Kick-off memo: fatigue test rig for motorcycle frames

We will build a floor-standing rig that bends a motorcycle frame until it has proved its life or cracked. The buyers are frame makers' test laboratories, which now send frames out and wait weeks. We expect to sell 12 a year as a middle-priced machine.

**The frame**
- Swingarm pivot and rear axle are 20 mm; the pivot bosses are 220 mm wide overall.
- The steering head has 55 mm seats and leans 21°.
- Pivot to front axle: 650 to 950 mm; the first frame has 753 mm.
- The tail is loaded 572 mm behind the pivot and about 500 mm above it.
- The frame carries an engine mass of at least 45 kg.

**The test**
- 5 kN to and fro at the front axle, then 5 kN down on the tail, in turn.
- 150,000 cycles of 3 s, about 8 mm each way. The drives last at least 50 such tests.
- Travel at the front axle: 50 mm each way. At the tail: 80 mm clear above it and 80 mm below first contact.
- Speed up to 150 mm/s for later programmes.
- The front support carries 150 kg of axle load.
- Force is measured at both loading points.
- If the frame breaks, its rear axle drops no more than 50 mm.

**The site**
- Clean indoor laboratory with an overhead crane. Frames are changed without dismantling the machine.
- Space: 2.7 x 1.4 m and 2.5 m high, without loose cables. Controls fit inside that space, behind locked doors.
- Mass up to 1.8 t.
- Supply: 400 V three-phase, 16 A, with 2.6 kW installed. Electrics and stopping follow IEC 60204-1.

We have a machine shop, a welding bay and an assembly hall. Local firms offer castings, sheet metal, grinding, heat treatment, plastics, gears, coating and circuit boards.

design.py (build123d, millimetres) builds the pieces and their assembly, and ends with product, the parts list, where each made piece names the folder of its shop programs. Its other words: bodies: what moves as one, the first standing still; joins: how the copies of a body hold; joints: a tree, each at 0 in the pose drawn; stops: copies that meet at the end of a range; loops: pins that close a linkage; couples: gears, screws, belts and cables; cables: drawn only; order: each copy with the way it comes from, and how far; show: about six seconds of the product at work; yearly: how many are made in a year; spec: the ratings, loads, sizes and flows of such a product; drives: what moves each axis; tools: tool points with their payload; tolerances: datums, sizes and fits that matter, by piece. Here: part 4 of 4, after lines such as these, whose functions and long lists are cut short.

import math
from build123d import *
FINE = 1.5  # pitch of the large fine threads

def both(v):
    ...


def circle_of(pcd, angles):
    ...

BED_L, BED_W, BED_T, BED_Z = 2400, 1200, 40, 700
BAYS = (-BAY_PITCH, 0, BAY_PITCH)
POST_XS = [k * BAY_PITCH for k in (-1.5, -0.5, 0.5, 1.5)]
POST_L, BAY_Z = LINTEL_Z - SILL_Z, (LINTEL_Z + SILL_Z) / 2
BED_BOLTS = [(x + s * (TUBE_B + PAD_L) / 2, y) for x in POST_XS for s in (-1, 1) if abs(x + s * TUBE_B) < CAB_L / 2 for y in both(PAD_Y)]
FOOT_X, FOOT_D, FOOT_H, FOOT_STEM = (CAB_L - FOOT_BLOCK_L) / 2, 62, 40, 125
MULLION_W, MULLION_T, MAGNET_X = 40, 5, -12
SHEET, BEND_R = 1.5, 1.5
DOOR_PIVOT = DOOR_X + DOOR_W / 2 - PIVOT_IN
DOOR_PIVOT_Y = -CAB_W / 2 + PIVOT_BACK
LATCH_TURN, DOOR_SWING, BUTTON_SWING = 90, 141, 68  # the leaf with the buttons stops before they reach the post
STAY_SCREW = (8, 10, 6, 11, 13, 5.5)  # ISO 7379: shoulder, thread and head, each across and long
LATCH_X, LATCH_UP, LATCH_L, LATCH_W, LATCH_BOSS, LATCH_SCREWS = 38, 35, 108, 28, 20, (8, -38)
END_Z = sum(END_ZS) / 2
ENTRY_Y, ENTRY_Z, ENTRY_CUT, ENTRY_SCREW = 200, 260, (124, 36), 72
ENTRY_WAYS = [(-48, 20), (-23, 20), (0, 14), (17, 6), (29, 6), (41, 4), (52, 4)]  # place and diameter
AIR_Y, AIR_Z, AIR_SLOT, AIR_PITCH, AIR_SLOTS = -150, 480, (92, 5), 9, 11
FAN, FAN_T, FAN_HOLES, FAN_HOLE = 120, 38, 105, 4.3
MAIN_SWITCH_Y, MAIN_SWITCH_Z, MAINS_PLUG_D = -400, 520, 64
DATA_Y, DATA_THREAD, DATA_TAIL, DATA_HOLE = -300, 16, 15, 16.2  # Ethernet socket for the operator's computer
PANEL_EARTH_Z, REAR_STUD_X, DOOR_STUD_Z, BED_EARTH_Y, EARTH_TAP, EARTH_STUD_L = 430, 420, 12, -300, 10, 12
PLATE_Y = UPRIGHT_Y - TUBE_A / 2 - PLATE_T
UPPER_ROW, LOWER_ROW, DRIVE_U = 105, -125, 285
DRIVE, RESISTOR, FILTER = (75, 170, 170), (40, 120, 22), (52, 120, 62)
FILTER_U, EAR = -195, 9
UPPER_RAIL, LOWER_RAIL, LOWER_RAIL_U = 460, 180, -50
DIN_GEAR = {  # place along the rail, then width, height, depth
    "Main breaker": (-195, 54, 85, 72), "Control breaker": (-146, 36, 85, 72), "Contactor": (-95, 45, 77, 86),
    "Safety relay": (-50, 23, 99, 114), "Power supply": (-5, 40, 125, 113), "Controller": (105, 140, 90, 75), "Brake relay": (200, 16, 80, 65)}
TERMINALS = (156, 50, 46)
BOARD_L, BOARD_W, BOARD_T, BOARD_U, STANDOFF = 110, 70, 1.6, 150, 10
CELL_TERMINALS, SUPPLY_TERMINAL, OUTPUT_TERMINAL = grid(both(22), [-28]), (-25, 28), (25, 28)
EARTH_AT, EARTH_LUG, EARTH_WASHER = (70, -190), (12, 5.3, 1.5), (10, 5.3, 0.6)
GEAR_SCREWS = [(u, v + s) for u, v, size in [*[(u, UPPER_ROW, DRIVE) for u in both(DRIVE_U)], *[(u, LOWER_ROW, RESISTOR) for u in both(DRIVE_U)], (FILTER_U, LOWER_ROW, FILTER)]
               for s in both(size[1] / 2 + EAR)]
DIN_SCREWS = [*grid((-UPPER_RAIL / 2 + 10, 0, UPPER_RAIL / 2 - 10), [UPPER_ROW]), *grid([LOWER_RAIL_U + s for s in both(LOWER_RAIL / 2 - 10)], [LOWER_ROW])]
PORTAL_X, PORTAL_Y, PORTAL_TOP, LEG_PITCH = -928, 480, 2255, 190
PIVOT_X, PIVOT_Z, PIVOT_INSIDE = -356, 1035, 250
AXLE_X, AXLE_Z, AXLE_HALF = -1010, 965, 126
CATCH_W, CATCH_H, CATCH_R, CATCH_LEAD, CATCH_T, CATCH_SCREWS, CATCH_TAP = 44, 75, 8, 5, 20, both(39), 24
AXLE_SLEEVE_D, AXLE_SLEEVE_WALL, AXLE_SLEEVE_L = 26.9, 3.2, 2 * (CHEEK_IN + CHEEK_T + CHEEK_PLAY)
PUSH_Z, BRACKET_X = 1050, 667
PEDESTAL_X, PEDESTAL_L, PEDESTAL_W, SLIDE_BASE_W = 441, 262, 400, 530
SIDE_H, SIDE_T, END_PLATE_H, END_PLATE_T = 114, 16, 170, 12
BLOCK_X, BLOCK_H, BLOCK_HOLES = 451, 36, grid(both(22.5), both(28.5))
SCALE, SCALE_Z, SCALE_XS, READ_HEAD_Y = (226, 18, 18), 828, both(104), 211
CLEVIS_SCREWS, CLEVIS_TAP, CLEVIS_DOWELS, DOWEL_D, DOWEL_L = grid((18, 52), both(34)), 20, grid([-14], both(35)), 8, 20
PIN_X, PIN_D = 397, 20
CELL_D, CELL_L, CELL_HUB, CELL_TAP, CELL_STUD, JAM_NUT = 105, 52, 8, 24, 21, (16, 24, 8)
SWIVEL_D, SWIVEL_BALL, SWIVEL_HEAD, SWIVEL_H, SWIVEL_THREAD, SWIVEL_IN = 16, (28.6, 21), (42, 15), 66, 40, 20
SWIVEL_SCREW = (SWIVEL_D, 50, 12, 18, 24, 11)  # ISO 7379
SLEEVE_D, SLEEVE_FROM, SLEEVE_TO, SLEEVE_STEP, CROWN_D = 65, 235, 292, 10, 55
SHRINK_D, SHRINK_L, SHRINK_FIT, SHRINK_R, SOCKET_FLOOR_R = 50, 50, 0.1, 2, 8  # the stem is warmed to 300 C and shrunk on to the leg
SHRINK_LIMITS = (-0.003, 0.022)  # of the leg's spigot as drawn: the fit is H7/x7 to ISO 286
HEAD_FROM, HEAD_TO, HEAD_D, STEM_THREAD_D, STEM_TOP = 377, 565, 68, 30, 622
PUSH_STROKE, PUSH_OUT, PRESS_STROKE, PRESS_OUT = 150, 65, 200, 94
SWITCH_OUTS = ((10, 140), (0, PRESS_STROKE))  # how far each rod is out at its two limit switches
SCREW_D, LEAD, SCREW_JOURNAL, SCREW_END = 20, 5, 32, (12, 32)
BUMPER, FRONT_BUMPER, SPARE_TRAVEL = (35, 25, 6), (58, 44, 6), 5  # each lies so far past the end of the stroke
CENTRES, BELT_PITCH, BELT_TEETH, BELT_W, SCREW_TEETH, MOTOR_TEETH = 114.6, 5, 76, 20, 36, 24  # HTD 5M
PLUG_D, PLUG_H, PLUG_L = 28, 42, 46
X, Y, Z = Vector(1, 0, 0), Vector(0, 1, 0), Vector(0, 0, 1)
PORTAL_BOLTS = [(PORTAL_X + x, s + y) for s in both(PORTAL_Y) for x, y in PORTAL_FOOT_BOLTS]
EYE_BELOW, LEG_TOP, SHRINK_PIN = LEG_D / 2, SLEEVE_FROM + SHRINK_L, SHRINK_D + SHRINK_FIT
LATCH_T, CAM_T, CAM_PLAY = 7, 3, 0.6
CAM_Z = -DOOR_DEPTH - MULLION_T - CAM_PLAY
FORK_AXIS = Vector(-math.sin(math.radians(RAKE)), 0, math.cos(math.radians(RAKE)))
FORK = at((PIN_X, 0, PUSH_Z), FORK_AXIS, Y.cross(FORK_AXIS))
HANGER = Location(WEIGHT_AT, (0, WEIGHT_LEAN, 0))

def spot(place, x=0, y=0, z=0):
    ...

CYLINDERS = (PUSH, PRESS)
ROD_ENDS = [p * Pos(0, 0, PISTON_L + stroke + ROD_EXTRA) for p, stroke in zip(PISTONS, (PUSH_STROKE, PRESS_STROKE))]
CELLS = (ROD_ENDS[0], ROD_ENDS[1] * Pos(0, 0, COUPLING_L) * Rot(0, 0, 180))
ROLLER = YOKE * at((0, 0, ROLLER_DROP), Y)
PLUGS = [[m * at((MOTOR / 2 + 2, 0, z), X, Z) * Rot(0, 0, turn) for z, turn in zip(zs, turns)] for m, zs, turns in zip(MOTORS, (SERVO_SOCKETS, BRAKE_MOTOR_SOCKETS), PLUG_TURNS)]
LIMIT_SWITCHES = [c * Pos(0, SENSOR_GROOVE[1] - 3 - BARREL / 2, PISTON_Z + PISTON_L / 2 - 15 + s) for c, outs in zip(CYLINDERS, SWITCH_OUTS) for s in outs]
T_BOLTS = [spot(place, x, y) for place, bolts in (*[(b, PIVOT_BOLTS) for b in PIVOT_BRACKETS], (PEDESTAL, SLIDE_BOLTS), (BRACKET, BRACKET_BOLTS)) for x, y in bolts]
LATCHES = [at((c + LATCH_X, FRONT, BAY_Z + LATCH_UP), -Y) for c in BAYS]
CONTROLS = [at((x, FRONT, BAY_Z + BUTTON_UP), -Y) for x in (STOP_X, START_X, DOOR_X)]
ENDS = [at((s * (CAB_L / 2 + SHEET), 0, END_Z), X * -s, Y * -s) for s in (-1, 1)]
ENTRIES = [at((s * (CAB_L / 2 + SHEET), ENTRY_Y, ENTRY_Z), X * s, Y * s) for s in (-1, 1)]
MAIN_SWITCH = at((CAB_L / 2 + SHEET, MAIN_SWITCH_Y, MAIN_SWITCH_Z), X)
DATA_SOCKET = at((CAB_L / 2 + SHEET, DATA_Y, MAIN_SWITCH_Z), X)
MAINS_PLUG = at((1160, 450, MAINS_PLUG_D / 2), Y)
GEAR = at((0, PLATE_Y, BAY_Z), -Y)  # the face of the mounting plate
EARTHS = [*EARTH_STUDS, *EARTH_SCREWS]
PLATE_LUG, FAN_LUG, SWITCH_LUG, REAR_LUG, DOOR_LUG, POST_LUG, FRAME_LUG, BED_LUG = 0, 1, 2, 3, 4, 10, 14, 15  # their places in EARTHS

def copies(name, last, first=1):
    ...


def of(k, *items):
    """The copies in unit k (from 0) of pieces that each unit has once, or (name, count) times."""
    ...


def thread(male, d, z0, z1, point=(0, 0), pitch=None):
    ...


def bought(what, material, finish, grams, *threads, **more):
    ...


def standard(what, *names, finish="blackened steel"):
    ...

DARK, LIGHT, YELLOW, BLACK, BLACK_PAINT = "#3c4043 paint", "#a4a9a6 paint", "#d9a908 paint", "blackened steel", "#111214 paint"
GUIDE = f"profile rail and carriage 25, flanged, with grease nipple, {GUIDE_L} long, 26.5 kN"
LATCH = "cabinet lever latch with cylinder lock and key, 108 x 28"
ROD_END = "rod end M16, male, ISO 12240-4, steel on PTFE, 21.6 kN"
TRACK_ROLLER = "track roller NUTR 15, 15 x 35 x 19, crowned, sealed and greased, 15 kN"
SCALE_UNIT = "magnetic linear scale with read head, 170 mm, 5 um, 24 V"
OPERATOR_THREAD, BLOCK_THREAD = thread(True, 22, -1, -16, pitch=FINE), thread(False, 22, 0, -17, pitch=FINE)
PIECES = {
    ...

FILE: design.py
    "Pivot bush": bought("flanged composite bush 30 x 34 x 16, flange 42, steel lined with bronze and PTFE, 58 kN", "steel", "grey steel", 31),
    "Fork bush": bought("flanged composite bush 20 x 23 x 16.5, flange 30, steel lined with bronze and PTFE, 42 kN", "steel", "grey steel", 16),
    "Rod bush": bought("wrapped plain bush 40 x 44 x 25, bronze and PTFE", "bronze", "bronze", 50),
    "Rod wiper": bought("rod wiper 40 x 48 x 5, NBR in a steel case", "rubber NBR", "black rubber", 8),
    "Limit switch": bought("magnetic cylinder switch, 24 V, normally closed, with clamp screw", "PA6", "black plastic", 10),
    "Breather": bought("sintered breather M5", "bronze", "bronze", 2, thread(True, 5, 0, -5)),
    "Load cell": bought("fatigue-rated shear-web load cell 13.3 kN, 700 ohm, 2 mV/V, 10 V, with base", "steel", "bright steel", 2300, thread(False, 16, 0, CELL_TAP), thread(False, 16, CELL_L - CELL_TAP, CELL_L)),
    "Rod end": bought(ROD_END, "steel", BLACK, 132, thread(True, SWIVEL_D, SWIVEL_THREAD - SWIVEL_H, -SWIVEL_H)),
    "Rod end ball": bought(ROD_END, "bearing steel", "ground steel", 53),
    "Rod end screw": bought("shoulder screw ISO 7379 16 x 50, M12, class 12.9", "steel", BLACK, 125, thread(True, SWIVEL_SCREW[2], 0, -SWIVEL_SCREW[3])),
    "Roller inner": bought(TRACK_ROLLER, "bearing steel", "ground steel", 27),
    "Roller outer": bought(TRACK_ROLLER, "bearing steel", "ground steel", 72),
    "Guide rail": bought(GUIDE, "bearing steel", "ground steel", 760),
    "Guide block": bought(GUIDE, "bearing steel", "#1f4a3c paint", 590, *[thread(False, 8, BLOCK_H, BLOCK_H - 14, p) for p in BLOCK_HOLES]),
    "Rubber buffer": bought("polyurethane stop buffer 25 x 20, 90 Shore A, with M6 stud", "rubber", "black rubber", 20, thread(True, 6, 0, -END_PLATE_T)),
    "Linear scale": bought(SCALE_UNIT, "aluminium", "aluminium", 190),
    "Read head": bought("read head for the magnetic scale, 24 V, quadrature output", "zinc", "black plastic", 90, *[thread(False, 4, 0, -12, (x, 0)) for x in both(12)]),
    "T nut": bought("T-slot nut DIN 508 M16 x 18", "steel", BLACK, 70, thread(False, 16, 10, -10)),
    "Levelling foot": bought("levelling foot M16 x 125 in class 8.8, steel base 62 with rubber pad, 1000 kg", "steel", "chrome", 600, thread(True, 16, FOOT_H, FOOT_H + FOOT_STEM)),
    "Tube plug": bought("ribbed plug for tube 60 x 40 x 5", "HDPE", "#3c4043 plastic", 12),
    "Door pivot": bought("shoulder screw 6 x 5, M5, class 12.9", "steel", "blackened steel", 5, thread(True, 5, 0, -8)),
    "Stay screw": bought("shoulder screw ISO 7379 8 x 10, M6, class 12.9", "steel", BLACK, 11, thread(True, STAY_SCREW[2], 0, -STAY_SCREW[3])),
    "Door washer": bought("nylon spacer 12 x 6.2 x 3", "PA6", "white plastic", 0.3),
    "Door magnet": bought("rod pot magnet 12 x 20 with M4 stud, 25 N", "steel", "zinc steel", 17, thread(True, 4, 0, -MULLION_T)),
    "Latch housing": bought(LATCH, "zinc", "chrome", 140, *[thread(False, 4, 0, 5.5, (0, y - LATCH_UP)) for y in LATCH_SCREWS]),
    "Latch handle": bought(LATCH, "zinc", "chrome", 60, thread(False, 5, CAM_Z - CAM_T, CAM_Z - CAM_T + 12)),
    "Latch cam": bought("flat cam 32 for a 7 mm square spindle", "steel", "zinc steel", 15),
    "Stop button": bought("emergency stop button 22 mm, red mushroom 30, twist to release", "PA6", "#8c1612 plastic", 25, OPERATOR_THREAD),
    "Start button": bought("push button 22 mm, green, lit by a 24 V 0.5 W LED", "PC", "#12c860 plastic", 18, OPERATOR_THREAD),
    "Key switch": bought("key selector switch 22 mm, set-up and run", "zinc", "chrome", 45, OPERATOR_THREAD),
    "Contact block": bought("holder with two contact blocks for a 22 mm control, 24 V 6 A", "PA6", "grey plastic", 35, BLOCK_THREAD),
    "Main switch knob": bought("lockable knob for a main switch, 22 mm", "PA6", "red plastic", 40, OPERATOR_THREAD),
    "Mains plug": bought("mains plug IEC 60309, 5 poles, 400 V 16 A", "PA6", "red plastic", 170),
    "Main switch": bought("main switch, 3 poles and earth terminal, 400 V 25 A", "PA6", "grey plastic", 130, BLOCK_THREAD),
    "Data socket": bought("Ethernet panel socket M12, D-coded, with 2 m of shielded lead", "brass", "chrome", 25, thread(True, DATA_THREAD, 0, -DATA_TAIL, pitch=FINE)),
    "Data socket nut": bought("lock nut M16 x 1.5, 19 across, 3 high", "brass", "chrome", 3, thread(False, DATA_THREAD, 0, 3, pitch=FINE)),
    "Fan": bought("axial fan 120 x 120 x 38, 24 V 4 W", "PBT", "black plastic", 240),
    "Fan screw": bought("thread-cutting fan screw 5 x 12", "steel", "zinc steel", 2, thread(True, 5, 0, -12, pitch=-1.6)),
    "Cable entry": bought("split cable entry frame with seven strain-relief grommets", "PA6", "black plastic", 110, *[thread(False, 4, 0, 10, (x, 0)) for x in both(ENTRY_SCREW)]),
    "Servo drive": bought("servo drive 400 V 1.5 kW, 5.4 A, 14 A peak, with quick-stop input, safe torque off, dynamic brake and brake chopper", "aluminium", "#2a2c30 plastic", 1900),
    "Braking resistor": bought("braking resistor 100 ohm 100 W in an aluminium case, with thermal switch", "aluminium", "aluminium", 230),
    "Mains filter": bought("mains filter, three-phase, 400 V 16 A", "steel", "zinc steel", 700),
    "Upper DIN rail": bought(f"top-hat rail 35 x 7.5, {UPPER_RAIL} long", "steel", "zinc steel", 170),
    "Lower DIN rail": bought(f"top-hat rail 35 x 7.5, {LOWER_RAIL} long", "steel", "zinc steel", 65),
    "Main breaker": bought("circuit breaker, 3 poles, 400 V C16 A", "PA6", "white plastic", 340),
    "Control breaker": bought("circuit breaker, 2 poles, 400 V C4 A", "PA6", "white plastic", 230),
    "Contactor": bought("contactor, 3 poles, 400 V 18 A, coil 24 V", "PA6", "grey plastic", 490),
    "Safety relay": bought("safety relay for stop category 1, two channels, 24 V, 2 instant contacts and 3 delayed by 0.2 s, 6 A", "PA6", "yellow plastic", 190),
    "Power supply": bought("rail power supply, two-phase 400 V to 24 V 5 A, 120 W, short-circuit proof", "aluminium", "aluminium", 600),
    "Controller": bought("two-axis motion controller 24 V 10 W, 16-bit analogue inputs, Ethernet", "PC-ABS", "#35506b plastic", 480),
    "Brake relay": bought("relay with socket and diode, coil 24 V, 6 A", "PA6", "blue plastic", 70),
    "Terminal row": bought("row of 19 rail terminals 4 mm2, 32 A, with earth terminals, two 1 A fuse terminals and end clamps", "PA6", "grey plastic", 230),
    "Standoff": bought("hexagon standoff M3 x 10, male and female", "brass", "brass", 2, thread(True, 3, 0, -6), thread(False, 3, STANDOFF, STANDOFF - 7)),
    "Cylinder washer": bought("wedge-locking washer pair M10, 10.7 x 21 x 2.5", "steel", "zinc steel", 5),
    "Earth lug": bought("ring terminal M5 for the protective earth, 4 mm2", "copper", "tin", 1),
    "Earth washer": bought("toothed lock washer DIN 6798 A, M5", "steel", "zinc steel", 0.3),
    **standard("ISO4032 M5", "Earth nut", finish="zinc steel"), **standard(f"STUD M5x{EARTH_STUD_L}", "Earth stud", finish="zinc steel"),
    "Clevis dowel": {"bought": f"ISO2338 {DOWEL_D}x{DOWEL_L}"},
    **standard("ISO4762 M12x40", "Bed screw", "Portal screw", "Support screw", "Beam screw"),
    **standard("ISO7089 M16", "Fixture washer"), **standard("ISO7089 M10", "Clamp washer"), **standard("ISO4032 M10", "Sling nut"),
    **standard("ISO4762 M12x25", "Saddle screw"), **standard("ISO4762 M12x65", "Riser screw"),
    **standard("ISO4762 M16x55", "Fixture screw"), **standard("ISO10642 M12x50", "Weight screw"),
    **standard("ISO4762 M10x100", "Clevis screw"), **standard("ISO4762 M10x45", "Engine screw"), **standard("ISO4762 M10x40", "Clamp screw", "Catch screw", "Cylinder screw"), **standard("ISO4762 M10x35", "Sling screw"),
    **standard("ISO4762 M8x40", "Rail bed screw"), **standard("ISO4762 M8x35", "Hanging screw"), **standard("ISO4762 M8x30", "Carriage screw", "Rear tie screw", "Motor screw"), **standard("ISO4762 M8x20", "Front tie screw"),
    **standard("ISO4762 M6x55", "Housing screw"), **standard("ISO4762 M6x25", "Guide screw"), **standard("ISO4762 M6x16", "Keeper screw"),
    **standard("ISO4762 M6x30", "Pressure screw"), **standard("ISO7040 M6", "Pressure nut"),
    **standard("ISO4762 M5x16", "Retainer screw"), **standard("ISO4762 M4x25", "Scale screw", "Read head screw"),
    **standard("ISO7380 M8x40", "Dog screw"), **standard("ISO7380 M6x20", "Nut screw"), **standard("ISO7380 M6x6", "Grease plug"), **standard("ISO4026 M5x6", "Pulley set screw", "Roller set screw"),
    **standard("ISO7380 M5x10", "Cam screw", "Cover screw", "Rear screw", "End screw", "Plate screw", "Earth screw", finish="zinc steel"),
    **standard("ISO7380 M4x10", "Entry screw", finish="zinc steel"),
    **standard("ISO7380 M4x6", "Latch screw", "Gear screw", "DIN rail screw", finish="zinc steel"), **standard("ISO7380 M3x6", "Board screw", finish="zinc steel"),
    **standard("ISO4017 M10x55", "Link bolt"), **standard("ISO7040 M10", "Link nut"), **standard("ISO10511 M20x1.5", "Pivot nut", "Axle nut"),
    **standard("ISO4032 M8", "Motor nut"), **standard("ISO4035 M16", "Rod nut"), **standard("ISO4035 M16", "Foot nut", finish="zinc steel"),
}

NAMES, MOTOR_NAMES, STROKES = ("Push", "Press"), ("Servo", "Brake motor"), (PUSH_STROKE, PRESS_STROKE)
LEFT_DOORS, RIGHT_DOORS = ("Plain door-1", "Button door-1", "Plain door-2"), ("Latch door-1", "Key door-1", "Latch door-2")
EARTHED_SHEETS = ("Mounting plate-1", "Fan panel-1", "Switch panel-1", "Rear panel-1", *LEFT_DOORS, *RIGHT_DOORS)


def earth_parts(k):
    if k < POST_LUG:
        return of(k, "Earth stud", "Earth washer", "Earth lug", "Earth nut")
    return [*of(k, "Earth washer", "Earth lug"), *of(k - POST_LUG, "Earth screw")]


def moving_rod(k):
    return [f"{NAMES[k]} rod-1", f"{NAMES[k]} ball nut-1", *of(k, "Piston", ("Nut screw", 6), ("Wear ring", 2), "Guide key", "Piston magnet", "Load cell", "Rod nut")]


FORK_COPIES = ["Fork leg-1", *copies("Fork bush", 2), "Fork stem-1", "Steering cone-1", "Stem nut-1"]
CARRIAGE_COPIES = of(0, "Clevis", "Riser", "Carriage plate", "Stop dog", "Read head", ("Guide block", 2), ("Carriage screw", 8), ("Dog screw", 2), ("Riser screw", 4), ("Clevis screw", 4),
                     ("Clevis dowel", 2), ("Read head screw", 2))
HANGER_COPIES = ["Hanger floor-1", "Hanger upright-1", "Hanger tab-1", *copies("Hanger bar", 2)]
DOOR_FITTINGS = {"left door 2": ["Door stay-1", "Stop button-1", "Start button-1", *copies("Contact block", 2)], "right door 2": ["Key switch-1", "Contact block-3"]}
BODIES = {
    "base": ["Bed-1"],
    "slide": [*moving_rod(0), *CARRIAGE_COPIES, *of(0, "Rod end", "Rod end ball", "Rod end screw", "Fork pin", "Keeper", ("Keeper screw", 2))],
    "ram": [*moving_rod(1), *of(0, "Rod coupling", "Roller fork", "Roller pin", "Roller set screw", "Roller inner")],
    "roller": ["Roller outer-1"],
    "specimen": ["Test frame-1", "Test swingarm-1", "Pivot shaft-1", "Rear axle-1", "Axle sleeve-1", "Damper link-1", "Pressure plate-1", "Weight-1", *HANGER_COPIES,
                 *of(0, ("Pivot spacer", 2), ("Pivot nut", 2), ("Axle nut", 2), ("Link bolt", 2), ("Link nut", 2), ("Weight screw", 2), ("Engine screw", 4), ("Pressure screw", 2), ("Pressure nut", 2))],
    "fork": FORK_COPIES,
    **{f"{NAMES[k].lower()} screw": [f"{NAMES[k]} ball screw-1", f"Pulley set screw-{2 * k + 1}", *of(k, ("Bearing inner", 2), "Bearing nut", "Screw pulley", "Screw key")] for k in (0, 1)},
    **{f"{NAMES[k].lower()} rotor": [f"{MOTOR_NAMES[k]} rotor-1", f"Pulley set screw-{2 * k + 2}", *of(k, "Motor pulley", "Motor key")] for k in (0, 1)},
    **{f"left door {k + 1}": [LEFT_DOORS[k], *earth_parts(DOOR_LUG + k), *DOOR_FITTINGS.get(f"left door {k + 1}", [])] for k in range(3)},
    **{f"right door {k + 1}": [RIGHT_DOORS[k], *earth_parts(DOOR_LUG + 3 + k), *of(k, "Latch housing", ("Latch screw", 2)), *DOOR_FITTINGS.get(f"right door {k + 1}", [])] for k in range(3)},
    **{f"lever {k + 1}": of(k, "Latch handle", "Latch cam", "Cam screw") for k in range(3)},
}


def joined(how, first, *others):
    return [[first, other, how] for other in others]


def cross_rail_of(x):
    return min(range(4), key=lambda k: abs(POST_XS[k] - x)) + 1


# Welds are MAG fillets; the floor sheets are stitched. Pedestal and actuator bracket are stress relieved, bolted down as on the bed, and have their seats milled;
# they are set in line on the bed with a dial gauge.
# Threads in the cylinders, on the slide and in the weight, and the latches' cam screws are set with threadlocker, which is listed as no join
JOINS = [
    *[j for k in range(1, 5) for j in (*joined("weld", f"Front post-{k}", "Top rail-1", "Bottom rail-1"), *joined("weld", f"Rear post-{k}", "Top rail-2", "Bottom rail-2"),
                                       *joined("weld", f"Top cross rail-{k}", *copies("Top rail", 2)), *joined("weld", f"Bottom cross rail-{k}", *copies("Bottom rail", 2)),
                                       [f"Foot block-{k}", f"Bottom rail-{2 - k % 2}", "weld"], [f"Tube plug-{k}", f"Top rail-{2 - k % 2}", "press"])],
    *[j for k in (2, 3) for j in joined("weld", f"Rear post-{k + 3}", f"Top cross rail-{k}", f"Bottom cross rail-{k}")],
    *[[f"Bed pad-{k + 1}", f"Top cross rail-{cross_rail_of(x)}", "weld"] for k, (x, y) in enumerate(BED_BOLTS)],
    *[j for k in range(1, 4) for j in (*joined("weld", f"Mullion-{k}", "Top rail-1", "Bottom rail-1"), *joined("weld", f"Floor sheet-{k}", *copies("Bottom rail", 2)))],
    ["Button door-1", "Door stay-1", "weld"],
    *[[name, f"Earth stud-{k + 1}", "press"] for k, name in enumerate(EARTHED_SHEETS)],
    *[[name + "-1", "Upper DIN rail-1", "snap"] for name in DIN_GEAR], ["Terminal row-1", "Lower DIN rail-1", "snap"],
    *[j for k in (0, 1) for post in of(k, ("Portal post", 2)) for j in joined("weld", post, *of(k, "Portal foot", "Portal cap"))],
    *[[a, b, "weld"] for a in copies("Long beam", 2) for b in copies("Short beam", 2)],
    *[j for k in (0, 1) for j in (*joined("weld", *of(k, "Pivot base", "Pivot upright", ("Pivot rib", 2))), *joined("weld", *of(k, "Pivot upright", ("Pivot rib", 2))))],
    *joined("weld", "Rear base-1", *copies("Rear cheek", 2)),
    *joined("weld", "Bracket base-1", "Bracket upright-1", *copies("Bracket strut", 2)), *joined("weld", "Bracket upright-1", *copies("Bracket strut", 2)),
    *joined("weld", "Slide base-1", "Near side-1", "Far side-1", *copies("Pedestal end", 2)),
    *[j for end in copies("Pedestal end", 2) for j in joined("weld", end, "Near side-1", "Far side-1")],
    *joined("weld", "Hanger floor-1", "Hanger upright-1", "Hanger bar-1"), *joined("weld", "Hanger upright-1", "Hanger tab-1", "Hanger bar-2"),
    *joined("press", "Fork leg-1", *copies("Fork bush", 2), "Fork stem-1"), *joined("press", "Riser-1", *copies("Clevis dowel", 2)),
    *[[*of(k, "Pivot block", "Pivot bush"), "press"] for k in (0, 1)],
    *[j for k in (0, 1) for j in (*joined("press", *of(k, "Front cap", "Rod bush", "Rod wiper")), [*of(k, "Piston", "Piston magnet"), "glue"], [*of(k, "Rear cap", "Bumper"), "glue"],
                                  [*of(k, "Front cap", "Front bumper"), "glue"], *joined("clamp", f"{NAMES[k]} barrel-1", *of(k, ("Limit switch", 2))))],
    ["Spare post-1", "Bed-1", "rests"],
]


def joint(name, kind, on, moves, where, axis, **more):
    return {"name": name, "type": kind, "on": on, "moves": moves, "at": list(where), "axis": list(axis), **more}


PIN = (PIN_X, 0, PUSH_Z)
PARKED = PRESS_OUT - 1  # the vertical foot is lifted by this while the fork is worked
LEFT_SWINGS = (DOOR_SWING, BUTTON_SWING, DOOR_SWING)
# Both ranges run from buffer to buffer. The limit switches stand 5 inside them, and the controller works between the switches.
SLIDE_RANGE, RAM_RANGE = [[out - far - SPARE_TRAVEL, out - near + SPARE_TRAVEL] for out, (near, far) in zip((PUSH_OUT, PRESS_OUT), SWITCH_OUTS)]
CATCH_SWING = round(math.degrees((CATCH_H - AXLE_SLEEVE_D) / 2 / math.dist((AXLE_X, AXLE_Z), (PIVOT_X, PIVOT_Z))), 2)
JOINTS = [
    joint("push", "slide", "base", "slide", PIN, X, range=SLIDE_RANGE, after={"press": PARKED}),
    joint("press", "slide", "base", "ram", ROD_ENDS[1].position, Z, range=RAM_RANGE),
    joint("roller", "hinge", "ram", "roller", ROLLER.position, Y),
    joint("rear pivot", "hinge", "base", "specimen", (PIVOT_X, 0, PIVOT_Z), Y, range=list(both(CATCH_SWING))),
    # The whole frame under test bends, which is what the rig measures
    joint("head bending", "hinge", "specimen", "fork", spot(FORK, z=(HEAD_FROM + HEAD_TO) / 2), Y, range=[-12, 12], flexes="Test frame-1"),
    *[joint(f"{NAMES[k].lower()} {part}", "hinge", "base", f"{NAMES[k].lower()} {part}", spot(CYLINDERS[k], x), CYLINDERS[k].z_axis.direction) for k in (0, 1) for part, x in (("screw", 0), ("rotor", CENTRES))],
    # A latch's cam behind the mullion locks the right leaf, and that holds the left one by its lip; a magnet keeps the left leaf to while the right one is shut.
    *[joint(f"left door {k + 1}", "hinge", "base", f"left door {k + 1}", (c - DOOR_PIVOT, DOOR_PIVOT_Y, BAY_Z), -Z, range=[0, LEFT_SWINGS[k]],
            after={f"latch {k + 1}": LATCH_TURN, f"right door {k + 1}": 90}) for k, c in enumerate(BAYS)],
    *[joint(f"right door {k + 1}", "hinge", "base", f"right door {k + 1}", (c + DOOR_PIVOT, DOOR_PIVOT_Y, BAY_Z), Z, range=[0, DOOR_SWING], after={f"latch {k + 1}": LATCH_TURN}) for k, c in enumerate(BAYS)],
    *[joint(f"latch {k + 1}", "hinge", f"right door {k + 1}", f"lever {k + 1}", LATCHES[k].position, -Y, range=[0, LATCH_TURN], holds_by=of(k, "Latch housing", "Latch handle")) for k in range(3)],
]


def stop(name, value, *between):
    return {"joint": name, "at": value, "between": list(between)}


STOPS = [
    stop("push", SLIDE_RANGE[0], "Stop dog-1", "Rubber buffer-1"), stop("push", SLIDE_RANGE[1], "Stop dog-1", "Rubber buffer-2"),
    stop("press", RAM_RANGE[0], "Piston-2", "Front bumper-2"), stop("press", RAM_RANGE[1], "Press ball nut-1", "Bumper-2"),
    stop("rear pivot", -CATCH_SWING, "Axle sleeve-1", "Rear cheek-1"), stop("rear pivot", CATCH_SWING, "Axle sleeve-1", "Catch bar-1"),
    *[stop(f"{side} door {k + 1}", 0, doors[k], f"Mullion-{k + 1}") for side, doors in (("left", LEFT_DOORS), ("right", RIGHT_DOORS)) for k in range(3)],
    *[stop(f"left door {k + 1}", DOOR_SWING, LEFT_DOORS[k], f"Front post-{k + 1}") for k in (0, 2)], stop("left door 2", BUTTON_SWING, "Door stay-1", "Stay screw-1"),
    *[stop(f"right door {k + 1}", DOOR_SWING, RIGHT_DOORS[k], f"Front post-{k + 2}") for k in range(3)],
]
COUPLES = [c for k, axis in enumerate(("push", "press")) for c in (
    {"follows": f"{axis} screw", "drive": axis, "ratio": 360 / LEAD, "between": [f"{NAMES[k]} ball screw-1", f"{NAMES[k]} ball nut-1"], "unit": True},
    {"follows": f"{axis} rotor", "drive": f"{axis} screw", "between": of(k, "Motor pulley", "Screw pulley"), "belt": f"Belt-{k + 1}"})]

MOTOR_TORQUE, MOTOR_RPM, EFFICIENCY, PEAK_THRUST = 4, 3000, 0.85, 10000  # the drives limit the current to this peak
THRUST = round(MOTOR_TORQUE * SCREW_TEETH / MOTOR_TEETH * 2 * math.pi * EFFICIENCY / (LEAD / 1000), -2)
SPEED = round(MOTOR_RPM / 60 * MOTOR_TEETH / SCREW_TEETH * LEAD)
TEST_FORCE = 5000


def step(names, way=None, travel=60, **more):
    return {"put": [names] if isinstance(names, str) else list(names), **({"from": list(way), "travel": travel} if way is not None else {}), **more}


def group(name, steps, way=None, travel=60, **more):
    return [{"group": name, "steps": steps}, step("@" + name, way, travel, **more)]


def cylinder_steps(k):
    place, name, motor = CYLINDERS[k], NAMES[k], MOTOR_NAMES[k]
    out, aside, side = place.z_axis.direction, place.x_axis.direction, place.y_axis.direction
    far = STROKES[k] + 350
    motor_parts = [f"{motor} {part}-1" for part in ("flange", "stator", "rotor", "encoder", "cap", "brake")[:5 + k]]
    return [
        step(of(k, "Rear cap")),
        *[step([f"Bearing inner-{2 * k + n}", f"Bearing outer-{2 * k + n}"], -out) for n in (1, 2)],
        step(of(k, "Bumper"), out),
        *group(f"{name} screw and rod", [
            step([f"{name} ball screw-1", f"{name} ball nut-1"]), step(of(k, "Piston"), out, far), step(of(k, ("Nut screw", 6)), -out, 30),
            step(of(k, "Guide key"), -aside), step(of(k, "Piston magnet"), -side), step(of(k, ("Wear ring", 2)), in_place="wound"), step(f"{name} rod-1", out, far)], out, 120),
        step(of(k, "Bearing nut"), -out), step(of(k, "Bearing retainer"), -out), step(of(k, ("Retainer screw", 4)), -out), step(f"{name} barrel-1", out, far),
        step(of(k, "Motor plate"), -out, 80), step(of(k, ("Rear tie screw", 4)), -out, 80),
        *group(f"{name} nose", [step(of(k, "Front cap")), step(of(k, "Rod bush"), out), step(of(k, "Rod wiper"), out), step(of(k, "Front bumper"), -out)], out, 240),
        step(of(k, ("Front tie screw", 4)), out),
        step(motor_parts, out, far), step(of(k, ("Motor screw", 4)), out, far), step(of(k, ("Motor nut", 4)), -out, 80),
        step(of(k, "Screw key", "Motor key"), aside, 20), step(of(k, "Screw pulley", "Motor pulley"), -out), step(of(k, ("Pulley set screw", 2)), side, 80),
        step(of(k, "Belt"), in_place="wound"), step(of(k, "Belt housing"), -out), step(of(k, ("Housing screw", 6)), -out, 80),
        step(of(k, ("Limit switch", 2), "Breather", "Grease plug"), -side),
        step([("Power plug-1", "Power and brake plug-1")[k], f"Encoder plug-{k + 1}"], PLUGS[k][0].z_axis.direction)]


OUT_BY_THE_TOP, OFF_THE_ROD = [[0, 80, 0], [0, 0, 600]], [[-25, 0, 0], [0, 0, 150]]
SLIDE_BACK = {name: [PUSH_OUT - SWITCH_OUTS[0][1], 0, 0] for name in CARRIAGE_COPIES}


def earth_steps(k, *path):
    way = EARTHS[k].z_axis.direction
    return [step(name, path=list(path)) if path else step(name, -way if "stud" in name else way, 20) for name in earth_parts(k)]


def door_steps(k):
    left = [step(LEFT_DOORS[k]), *earth_steps(DOOR_LUG + k)]
    right = [step(RIGHT_DOORS[k]), *earth_steps(DOOR_LUG + 3 + k), step(of(k, "Latch housing", "Latch handle"), -Y), step(of(k, ("Latch screw", 2)), Y)]
    if k == 1:
        left += [step("Door stay-1", Y), step(["Stop button-1", "Start button-1"], -Y), step(copies("Contact block", 2), Y)]
        right += [step("Key switch-1", -Y), step("Contact block-3", Y)]
    return [*group(f"left leaf {k + 1}", left, -Y, 100), *group(f"right leaf {k + 1}", right, -Y, 100),
            step(of(k, "Latch cam"), path=OUT_BY_THE_TOP), step(of(k, "Cam screw"), path=OUT_BY_THE_TOP)]


def block_steps(k, out):
    return group(f"pivot block {k + 1}", [step(of(k, "Pivot block")), step(of(k, "Pivot bush"), -out), step(of(k, "Sling nut"), Z), step(of(k, "Sling screw"), Z)], out, 80)


ORDER = [
    step("Bottom rail-1"), step(copies("Bottom cross rail", 4), Y), step("Bottom rail-2", Y),
    step(copies("Foot block", 2), -X, 80), step(copies("Foot block", 4, 3), X, 80), step(copies("Floor sheet", 3), Z, 80),
    step([*copies("Front post", 4), *copies("Rear post", 6), *copies("Mullion", 3)], Z),
    step(copies("Top rail", 2), Z), step(copies("Top cross rail", 4), Z), step(copies("Bed pad", len(BED_BOLTS)), Z),
    step(copies("Tube plug", 2), -X), step(copies("Tube plug", 4, 3), X),
    *[s for k in range(4) for s in group(f"foot {k + 1}", [step(of(k, "Levelling foot")), step(of(k, "Foot nut"), Z, 80)], -Z)],

    *group("electrics", [
        step("Mounting plate-1"), *earth_steps(PLATE_LUG), step(["Upper DIN rail-1", "Lower DIN rail-1"], -Y), step(copies("DIN rail screw", len(DIN_SCREWS)), -Y),
        step([name + "-1" for name in (*DIN_GEAR, "Terminal row")], -Y),
        step([*copies("Servo drive", 2), *copies("Braking resistor", 2), "Mains filter-1"], -Y, 150), step(copies("Gear screw", len(GEAR_SCREWS)), -Y, 30),
        step(copies("Standoff", 4), -Y), step("Amplifier board-1", -Y), step(copies("Board screw", 4), -Y)], path=[[0, -10, 0], [1600, 0, 0]]),
    step(copies("Plate screw", 4), path=[[0, -200, 0], [-100, 0, 0], [0, -400, 0]]),
    step(copies("Door magnet", 3), -Y), step(copies("Door washer", 6), -Y),
    *earth_steps(FRAME_LUG, [60, 0, 0], [0, 0, 600]), *[s for k in range(4) for s in earth_steps(POST_LUG + k, [0, 40, 0], [math.copysign(120, -POST_XS[k]), 0, 0], [0, 0, 600])],
    *[s for k in range(3) for s in door_steps(k)],
    step(copies("Door pivot", 6), path=[[0, 0, 20], [-8, 0, 0], *OUT_BY_THE_TOP]), step(copies("Door pivot", 12, 7), path=[[0, 0, -20], [-8, 0, 0], *OUT_BY_THE_TOP]),
    step("Stay screw-1", path=[[0, 0, 22], *OUT_BY_THE_TOP]),
    *group("rear wall", [step("Rear panel-1"), *earth_steps(REAR_LUG)], Y), step(copies("Rear screw", 8), Y),
    *group("left end", [step("Fan panel-1"), *earth_steps(FAN_LUG), step("Fan-1", X), step(copies("Fan screw", 4), -X), step("Cable entry-1", -X), step(copies("Entry screw", 2), X)], -X, 100),
    *group("right end", [step("Switch panel-1"), step(["Main switch knob-1", "Data socket-1", "Cable entry-2"], X), step(["Main switch-1", "Data socket nut-1"], -X), step(copies("Entry screw", 4, 3), -X),
                         *earth_steps(SWITCH_LUG)], X, 100),
    step(copies("End screw", 6), -X), step(copies("End screw", 12, 7), X),
    *group("earthed bed", [step("Bed-1"), *earth_steps(BED_LUG)], Z), step(copies("Bed screw", len(BED_BOLTS)), Z),
    *[step([f"T nut-{k + 1}" for k, p in enumerate(T_BOLTS) if round(p.X) == x], X, BED_L / 2 - x + 40) for x in sorted({round(p.X) for p in T_BOLTS})],
    *[s for k in (0, 1) for s in group(f"pivot bracket {k + 1}", [step(of(k, "Pivot base")), step(of(k, "Pivot upright"), Z), step(of(k, ("Pivot rib", 2)), Z, 340)], Z)],
    *group("pedestal", [step("Slide base-1"), step(["Near side-1", "Far side-1"], Z), step(copies("Pedestal end", 2), Z, 140)], Z),
    *group("actuator bracket", [step("Bracket base-1"), step("Bracket upright-1", Z), step(copies("Bracket strut", 2), X, 200)], Z),
    *group("rear support", [step("Rear base-1"), step(copies("Rear cheek", 2), Z)], Z),
    step(copies("Fixture washer", len(T_BOLTS)), Z), step(copies("Fixture screw", len(T_BOLTS)), Z, 80), step(copies("Support screw", 4), Z),
    step("Rail bed-1", Z, 80), step(copies("Rail bed screw", 6), Z), step("Rubber buffer-1", X, 30), step("Rubber buffer-2", -X, 30),
    *[step(of(k, "Guide rail", "Guide block"), Z) for k in (0, 1)],
    step(copies("Guide screw", 4), Z, aside={name: [PUSH_OUT, 0, 0] for name in copies("Guide block", 2)}),
    step(copies("Guide screw", 8, 5), Z, aside={name: [PUSH_OUT - PUSH_STROKE, 0, 0] for name in copies("Guide block", 2)}),
    step("Linear scale-1", Y), step(copies("Scale screw", 2), Y),
    *group("carriage", [step("Carriage plate-1"), step(["Stop dog-1", "Read head-1"], -Z), step(copies("Dog screw", 2), -Z), step(copies("Read head screw", 2), Z)], Z, 100),
    step(copies("Carriage screw", 8), Z), step("Riser-1", Z), step(copies("Riser screw", 4), Z, 80), step(copies("Clevis dowel", 2), Z),
    step("Clevis-1", Z), step(copies("Clevis screw", 4), Z, 120),
    *group("push cylinder", cylinder_steps(0), X, 450), step(copies("Cylinder washer", 4), -X, 40), step(copies("Cylinder screw", 4), -X, 40),
    # With the slide run back, cell and rod end are screwed on to the rod; then the slide is brought up and pinned. The cell comes off again in the same way.
    step("Load cell-1", path=OFF_THE_ROD, aside=SLIDE_BACK),
    *group("rod end", [step(["Rod end-1", "Rod end ball-1"]), step("Rod nut-1", X)], path=OFF_THE_ROD, aside=SLIDE_BACK), step("Rod end screw-1", Z, 80),
    *[s for k in (0, 1) for s in group(f"portal leg {k + 1}", [step(of(k, "Portal foot")), step(of(k, ("Portal post", 2)), Z), step(of(k, "Portal cap"), Z)], Z)],
    step(copies("Portal screw", len(PORTAL_BOLTS)), Z),
    # For each test the frame is changed this way with the whole portal standing and the foot run up; here it goes in before the portal's top
    *group("specimen", [
        step("Test frame-1"), step("Test swingarm-1", Vector(-1, 0, -0.5).normalized(), 200), step("Pivot shaft-1", -Y, 450),
        step("Pivot spacer-1", -Y, 220), step("Pivot spacer-2", Y, 220), *block_steps(0, -Y), *block_steps(1, Y), step("Pivot nut-1", -Y), step("Pivot nut-2", Y),
        step("Pressure plate-1", Z), step(copies("Pressure screw", 2), Z), step(copies("Pressure nut", 2), -Z, 20),
        step("Damper link-1", Z, 400), step("Link bolt-1", -Y, 150), step("Link nut-1", Y, 150),
        step("Link bolt-2", path=[[0, -56, 0], [200, 0, 0], [0, 0, -500]]), step("Link nut-2", path=[[0, 30, 0], [200, 0, 0], [0, 0, -500]]),
        step("Axle sleeve-1", -X, 100), step("Rear axle-1", -Y, 320), step("Axle nut-1", -Y), step("Axle nut-2", Y),
        *group("fork", [step("Fork leg-1"), step("Fork stem-1", FORK_AXIS, 80), step("Fork bush-1", -Y), step("Fork bush-2", Y)], -FORK_AXIS, 300),
        step("Steering cone-1", FORK_AXIS, 100), step("Stem nut-1", FORK_AXIS, 80),
        *group("engine dummy", [step("Hanger floor-1"), step("Hanger upright-1", Z), step("Hanger tab-1", Z), step("Hanger bar-1", Z), step("Hanger bar-2", X),
                                step("Weight-1", HANGER.z_axis.direction, 250), step(copies("Weight screw", 2), -HANGER.z_axis.direction)], -Z, 300),
        step(copies("Engine screw", 2), -Y), step(copies("Engine screw", 4, 3), Y)],
        path=[[0, 0, 100], [280, 0, 0], [0, 0, 1400]]),
    step(copies("Clamp washer", 4), Z), step(copies("Clamp screw", 4), Z), step(copies("Catch bar", 2), Z), step(copies("Catch screw", 4), Z),
    step("Fork pin-1", Y, 130), step("Keeper-1", path=[[0, 0, -10], [0, 40, 0]]), step(copies("Keeper screw", 2), Y, 30),
    *group("portal top", [
        step("Short beam-1"), step(copies("Long beam", 2), Y), step("Short beam-2", Y), step("Saddle-1", -Z), step(copies("Saddle screw", 4), Z, 90),
        *group("press cylinder", [*cylinder_steps(1), step("Rod coupling-1", -Z), step("Load cell-2", -Z), *group("roller foot", [
            step("Roller fork-1"), step("Rod nut-2", Z), step(["Roller inner-1", "Roller outer-1"], -Z), step("Roller pin-1", -Y), step("Roller set screw-1", -Z)], -Z)], -Z),
        step(copies("Hanging screw", 4), Z, 80)], Z, 750),
    step(copies("Beam screw", 4), Z, 100),
    step("Belt cover-1", X), step(copies("Cover screw", 4), X), step("Belt cover-2", Z, 80), step(copies("Cover screw", 8, 5), Z, 80),
    step("Spare post-1", Z), step("Mains plug-1", X),
]

# ---------------------------------------------------------------- cables
CONDUIT, MAINS, SENSOR, SWITCH_LEAD, POWER, CONTROL, BEND = 20, 14, 6, 4, 9, 5, 4  # diameters, and the radius of a bend in diameters
COIL_AT, LANE, TRAY_Z, MOUTH, EARTH = (1560, 480), -15, 190, (3.5, 3.2), "#8fb21e plastic"
LOOP_OUT, LOOP_Y, LOOP_Z = 20, DOOR_PIVOT_Y + 35, BAY_Z - 80  # the loops in the leads of the buttons and the key switch


def run(d, *corners, body="base"):
    """Straight runs between corners (x, y, z) or (x, y, z, radius)."""
    points = [Vector(*tuple(c)[:3]) for c in corners]
    ways = [(b - a).normalized() for a, b in zip(points, points[1:])]
    marks = [(points[0], ways[0])]
    for corner, p, a, b in zip(corners[1:], points[1:], ways, ways[1:]):
        reach = (*tuple(corner), BEND * d)[3] * math.tan(math.radians(a.get_angle(b)) / 2)
        marks += [(p - a * reach, a), (p + b * reach, b)]
    return [[body, list(p), list(way)] for p, way in [*marks, (points[-1], ways[-1])]]


def cable(d, *corners, finish="black rubber", moving=()):
    """A lead; where it starts on a moving body, a slack loop hangs between that part and the rest."""
    return {"d": d, "finish": finish, "through": [*(run(d, *moving[1:], body=moving[0]) if moving else []), *run(d, *corners)]}


def coil(across_corners, z0, z1, first, last):
    corners = circle_of(across_corners, range(first, last + 1, 60))
    return [(COIL_AT[0] + x, COIL_AT[1] + y, z0 + (z1 - z0) * k / (len(corners) - 1), 0.4 * across_corners) for k, (x, y) in enumerate(corners)]


UNITS = {**{name: (u, UPPER_ROW, h) for name, (u, w, h, d) in DIN_GEAR.items()},
         "Push drive": (DRIVE_U, UPPER_ROW, DRIVE[1]), "Press drive": (-DRIVE_U, UPPER_ROW, DRIVE[1]),
         "Push resistor": (DRIVE_U, LOWER_ROW, RESISTOR[1]), "Press resistor": (-DRIVE_U, LOWER_ROW, RESISTOR[1]),
         "Filter": (FILTER_U, LOWER_ROW, FILTER[1]), "Terminals": (LOWER_RAIL_U, LOWER_ROW, TERMINALS[1])}


def port(name, along, depth, lane):
    """The way from a lane of the mounting plate into the side of a unit that faces it."""
    u, v, height = UNITS[name]
    return [spot(GEAR, u + along, lane, depth), spot(GEAR, u + along, v + math.copysign(height / 2, lane - v), depth)]


def link(d, a, b, depth, lane=LANE, finish="#23409a plastic"):
    ends = [*port(*a, depth, lane)[::-1], *port(*b, depth, lane)]
    return cable(d, *(ends[::3] if (ends[1] - ends[2]).length < 1 else ends), finish=finish)


def entry(side, way, outside):
    """Through a grommet of the left (0) or right (1) end, from outside."""
    return [spot(ENTRIES[side], ENTRY_WAYS[way][0], 0, z) for z in (outside, -150 - 25 * way)]


def to_drive(side, socket):
    p = spot(GEAR, both(DRIVE_U)[side] + DRIVE[0] / 4, UPPER_ROW + (socket - 1.5) * DRIVE[1] / 4.5, DRIVE[2] + 8)
    return [(both(700 + 30 * socket)[side], -450 - 25 * socket, p.Z), (p.X, -450 - 25 * socket, p.Z), p]


def along_floor(side, y, end):
    """Along the front of the mounting plate, below its lower row, to the last corners."""
    return [(both(600)[side], y, TRAY_Z), (end[0].X, y, TRAY_Z), *end]


def to_terminals(side, y, along):
    return along_floor(side, y, port("Terminals", along, 25, TRAY_Z - BAY_Z))


def mouth(terminal, v=None):
    """The mouth of a screw terminal on the amplifier board, or a point in line with it."""
    return spot(GEAR, BOARD_U + terminal[0], LOWER_ROW + terminal[1] + math.copysign(MOUTH[0], terminal[1]) if v is None else v, STANDOFF + BOARD_T + MOUTH[1])


def to_board(side, y, terminal):
    return along_floor(side, y, [mouth(terminal, TRAY_Z - BAY_Z), mouth(terminal)])


def from_board(terminal, along, lane):
    return cable(CONTROL, mouth(terminal), mouth(terminal, lane), *port("Controller", along, STANDOFF + BOARD_T + MOUTH[1], lane), finish="grey plastic")


def from_plug(k, n, length):
    return [spot(PLUGS[k][n], PLUG_L + s, 0, PLUG_H) for s in (0, length)]


def from_switch(k):
    return [spot(LIMIT_SWITCHES[k], 0, y, 15) for y in (-3, -25 - 6 * (k % 2))]


def from_cell(k):
    return [("slide", "ram")[k], *[spot(CELLS[k], 0, -CELL_D / 2 - s, 21) for s in (20, 40)]]


def from_lug(k, way, length=30):
    """Leaves an earth lug flat, that way."""
    return [spot(EARTHS[k], z=2.5) + way * s for s in (EARTH_LUG[0] / 2, length)]


def earth(*corners, **more):
    return cable(SWITCH_LEAD, *corners, finish=EARTH, **more)


def door_strap(k, right):
    """It runs along the hinge, so that it twists as the leaf swings."""
    post, way, side = k + right, Z * (1 if right else -1), -1 if right else 1
    turn = Vector(POST_XS[post], -500, BAY_Z) + way * 130
    return earth(turn + X * 50 * side, turn, *from_lug(POST_LUG + post, way, 50)[::-1],
                 moving=[f"{'right' if right else 'left'} door {k + 1}", *from_lug(DOOR_LUG + 3 * right + k, way, 60)])


def from_control(k, x, name, along):
    """It hangs down the leaf and rises again beside the hinge, so that it twists as the leaf swings."""
    back = [spot(CONTROLS[k], 0, 0, -SHEET - s) for s in (44, 70)]
    loop = [(back[1].X, back[1].Y, LOOP_Z), *[(x + math.copysign(LOOP_OUT, x), LOOP_Y, LOOP_Z + s) for s in (0, 25)]]
    end = port(name, along, 40 + 6 * k, 205)
    return cable(CONTROL, (x, -440, end[0].Z), (x, -380, end[0].Z), (end[0].X, -300 + 10 * k, end[0].Z), *end, finish="grey plastic",
                 moving=[("left door 2", "left door 2", "right door 2")[k], *back, *loop])


# Rails. 400 V three-phase, 16 A, no neutral: plug, main switch, main breaker, filter, contactor, both drives with their braking resistors (4 x 2.5 mm2).
#   400 V two-phase, 4 A: control breaker, power supply. 24 V, 5 A: terminals, controller, safety relay, brake relay, fan, lamp, amplifier board;
#   the scale and the limit switches behind 1 A fuses. 10 V, 30 mA: from the amplifier board to both load cells.
# Motors: each drive feeds its motor through one conduit (4 x 1.5 mm2 for 14 A peak; that of the press has two more cores for the brake)
#   and reads its encoder through the other. The brake relay takes its 24 V from the safety relay and is switched by the controller.
# Inputs: load cells to the amplifier board and on to the controller; read head, four limit switches and key switch to the controller.
# Operator: a computer on the Ethernet socket sets load, stroke and cycle count, jogs both rods and logs force and deflection; it stands apart and is left out.
# Stop, category 1 of IEC 60204-1: the stop button opens the safety relay, whose instant contacts make both drives brake at peak current (0.03 s, 3 mm).
#   Its delayed contacts then drop the torque enable, the contactor and the ram's brake, and the drives short their motors' windings,
#   so that a loaded frame eases the slide back and can't fling it. The start button resets the relay.
#   The rig has no guard; in set-up the key switch holds both rods to 10 mm/s.
# Earth: from the plug to the switch's panel and the terminals, and on to mounting plate, frame and bed; the frame's front posts take the straps
#   of the six leaves and of the rear and fan panels. Portal and fixtures are screwed to the bare bed; each motor has its own earth core.
CABLES = [
    cable(CONDUIT, *from_plug(0, 0, 70), (1130, 275, 711, 150), (1330, 400, 711, 150), (1480, 250, 11, 100), (1700, 240, 11, 200), *coil(560, 11, 74, 0, 540), *entry(1, 1, 180), *to_drive(1, 0)),
    cable(CONDUIT, *from_plug(0, 1, 70), (1030, -85, 711, 150), (1330, -88, 711, 150), (1470, 60, 11, 150), *coil(640, 11, 53, -60, 540), *entry(1, 0, 200), *to_drive(1, 1)),
    cable(CONDUIT, *from_plug(1, 0, 125), (-1025, 100, 1320, 400), (-990, 240, 1000, 400), (-990, 270, 711), (-1290, 340, 711), (-1290, 300, 480, 200), *entry(0, 0, 200), *to_drive(0, 0)),
    cable(CONDUIT, *from_plug(1, 1, 95), (-1003, 90, 1320, 400), (-972, 222, 1000, 400), (-972, 246, 711), (-1290, 315, 711), (-1270, 275, 480, 200), *entry(0, 1, 175), *to_drive(0, 1)),
    cable(SENSOR, (590, 330, 780), (590, 330, 704), (1100, 430, 704), (1240, 430, 704), (1240, 400, 450, 100), *entry(1, 3, 110), *to_board(1, -260, CELL_TERMINALS[1]), moving=from_cell(0)),
    cable(SENSOR, (-1000, 436, 1560), (-1000, 436, 724), (-1000, 380, 724), (-1240, 380, 704), (-1240, 360, 450, 100), *entry(0, 3, 110), *to_board(0, -270, CELL_TERMINALS[0]), moving=from_cell(1)),
    cable(SENSOR, (PEDESTAL_X, 400, 760), (PEDESTAL_X, 400, 704), (1100, 440, 704), (1240, 440, 704), (1240, 410, 450, 100), *entry(1, 4, 120), *to_terminals(1, -250, 68),
          moving=["slide", *[(BLOCK_X, READ_HEAD_Y + s, 870) for s in (8, 30)]]),
    cable(SWITCH_LEAD, *from_switch(0), (886, 64, 800), (1000, 250, 703), (1100, 415, 703), (1240, 415, 703), (1240, 420, 450, 100), *entry(1, 5, 130), *to_terminals(1, -242, 52)),
    cable(SWITCH_LEAD, *from_switch(1), (880, 70, 1050), (880, 70, 800), (994, 254, 703), (1096, 420, 703), (1240, 421, 703), (1240, 426, 450, 100), *entry(1, 6, 140), *to_terminals(1, -236, 36)),
    *[cable(SWITCH_LEAD, *from_switch(2 + k), (-864 + 6 * k, 0, 2178), (-850 + 6 * k, 437, 2178), (-850 + 6 * k, 437, 723), (-900, 370 - 6 * k, 723), (-1240, 370 - 6 * k, 703),
            (-1230, 350 - 6 * k, 450, 100), *entry(0, 5 + k, 130 + 10 * k), *to_terminals(0, -242 + 6 * k, -68 + 16 * k)) for k in (0, 1)],
    cable(MAINS, spot(MAINS_PLUG), spot(MAINS_PLUG, z=-120), (1300, 260, 8), (1330, 120, 110), *entry(1, 2, 240), (900, -400, 520), spot(MAIN_SWITCH, 0, 0, -SHEET - 66)),
    cable(POWER, *[spot(MAIN_SWITCH, 0, 16, -SHEET - s) for s in (66, 110)], (900, -400, 610), (FILTER_U, -400, 610), *port("Main breaker", 0, 30, 610 - BAY_Z)),
    cable(SENSOR, spot(DATA_SOCKET, z=-DATA_TAIL), spot(DATA_SOCKET, z=-90), (900, -350, 585), (135, -350, 585), *port("Controller", 30, 52, 585 - BAY_Z), finish="green plastic"),
    link(POWER, ("Main breaker", -14), ("Filter", -14), 30, finish="black plastic"),
    link(POWER, ("Filter", 14), ("Contactor", -12), 45, finish="black plastic"),
    link(POWER, ("Contactor", -10), ("Press drive", 20), 55, 230, "black plastic"),
    link(POWER, ("Contactor", 10), ("Push drive", 20), 55, 230, "black plastic"),
    *[link(CONTROL, (f"{name} drive", 12), (f"{name} resistor", 12), 14, finish="white plastic") for name in NAMES],
    link(CONTROL, ("Main breaker", 14), ("Control breaker", 9), 15, 30, "brown plastic"),
    link(CONTROL, ("Control breaker", 0), ("Power supply", -10), 15, 195, "brown plastic"),
    link(CONTROL, ("Power supply", 0), ("Terminals", 45), 28),
    link(CONTROL, ("Terminals", 55), ("Controller", -55), 28),
    link(CONTROL, ("Terminals", 68), ("Controller", -37), 18, -30, "grey plastic"),
    link(CONTROL, ("Terminals", 0), ("Safety relay", 0), 28),
    link(CONTROL, ("Safety relay", -6), ("Contactor", -6), 12, 30),
    link(CONTROL, ("Safety relay", -6), ("Press drive", 30), 70, -8),
    link(CONTROL, ("Safety relay", 6), ("Push drive", 30), 70, -8),
    link(CONTROL, ("Safety relay", 6), ("Brake relay", 0), 22, 205),
    link(CONTROL, ("Controller", 55), ("Brake relay", 4), 12, 30),
    link(CONTROL, ("Brake relay", -4), ("Press drive", 30), 38, -35),
    link(CONTROL, ("Controller", 55), ("Push drive", -20), 38, 215, "green plastic"),
    link(CONTROL, ("Controller", -55), ("Press drive", -20), 38, 215, "green plastic"),
    from_board(SUPPLY_TERMINAL, -30, -45), from_board(OUTPUT_TERMINAL, 19, -25),
    from_control(0, -310, "Safety relay", -6), from_control(1, -300, "Safety relay", 6), from_control(2, 310, "Controller", 0),
    cable(SWITCH_LEAD, *[spot(ENDS[0], AIR_Y - FAN / 2 - s, AIR_Z - END_Z, 30) for s in (0, 22)], (-1059, PLATE_Y - 80, BAY_Z + LANE), *port("Power supply", -10, 80, LANE)),
    earth(*[spot(MAIN_SWITCH, 0, -8, -SHEET - s) for s in (66, 90)], (998, MAIN_SWITCH_Y, 475), *from_lug(SWITCH_LUG, Z)[::-1]),
    earth(*from_lug(SWITCH_LUG, -Z), (1000, MAIN_SWITCH_Y, TRAY_Z), *to_terminals(1, -230, 20)),
    earth(*from_lug(PLATE_LUG, -X), *port("Terminals", 60, 15, EARTH_AT[1])),
    earth(*from_lug(FRAME_LUG, Y), (410, -400, TRAY_Z), (300, -225, TRAY_Z), (LOWER_RAIL_U + 4, -225, TRAY_Z), *port("Terminals", 4, 25, TRAY_Z - BAY_Z)),
    earth(*from_lug(BED_LUG, -Y), (0, -370, 600), (0, -370, TRAY_Z), (LOWER_RAIL_U - 12, -260, TRAY_Z), *port("Terminals", -12, 25, TRAY_Z - BAY_Z)),
    earth(*from_lug(FAN_LUG, -Y), (-1010, -470, BAY_Z), *from_lug(POST_LUG, X, 58)[::-1]),
    earth(*from_lug(REAR_LUG, -Z, 50), (REAR_STUD_X, 470, 133), (REAR_STUD_X, -400, 133), *from_lug(POST_LUG + 2, X, 64)[::-1]),
    *[door_strap(k, right) for right in (0, 1) for k in range(3)],
]

SHOW = [
    {"move": {"press": PARKED}, "seconds": 0.9},
    *[{"move": {"push": x}, "seconds": 0.6} for x in (-32, 32, -32, 32, 0)],
    {"move": {"press": -2.4}, "seconds": 0.9},
    *[{"move": {"press": z, "push": x, "roller": turn}, "seconds": 0.45} for z, x, turn in ((-13.6, -44, 33), (-2.4, 0, 0), (-13.6, -44, 33), (0, 0, 0))],
]

product = {
    "name": "Motorcycle frame fatigue test rig",
    "yearly": 12,
    "pieces": PIECES,
    "bodies": BODIES,
    "joins": JOINS,
    "joints": JOINTS,
    "stops": STOPS,
    "loops": [{"between": ["fork", "slide"], "at": list(PIN), "axis": list(Y)}],
    "couples": COUPLES,
    "drives": [{"joint": axis, "by": [f"{motor} stator-1", f"{motor} rotor-1"], "rated": THRUST, "peak": PEAK_THRUST, "speed": SPEED, "brake": axis == "press"}
               for axis, motor in zip(("push", "press"), MOTOR_NAMES)],
    "tools": [{"on": "Clevis-1", "at": list(PIN), "payload_kg": 150}, {"on": "Roller fork-1", "at": list(ROLLER.position), "payload_kg": TEST_FORCE / 10}],
    "cables": CABLES,
    "order": ORDER,
    "show": SHOW,
    "tolerances": {"Fork leg": {"features": [{"at": [SHRINK_PIN / 2, 0, SLEEVE_FROM + SHRINK_L / 2], "size": list(SHRINK_LIMITS)}]},
                   "Fork stem": {"features": [{"at": [SHRINK_D / 2, 0, SLEEVE_FROM + SHRINK_L / 2], "size": "H7"}]}},
    "spec": {"size": [BED_L, BED_W, PORTAL_TOP], "grams": 1400000,
             "volts": 400, "watts": 2600,
             "loads": [{"on": "Clevis-1", "newtons": TEST_FORCE, "way": list(X), "at": list(PIN)}, {"on": "Roller fork-1", "newtons": TEST_FORCE, "way": list(Z)}]},
}
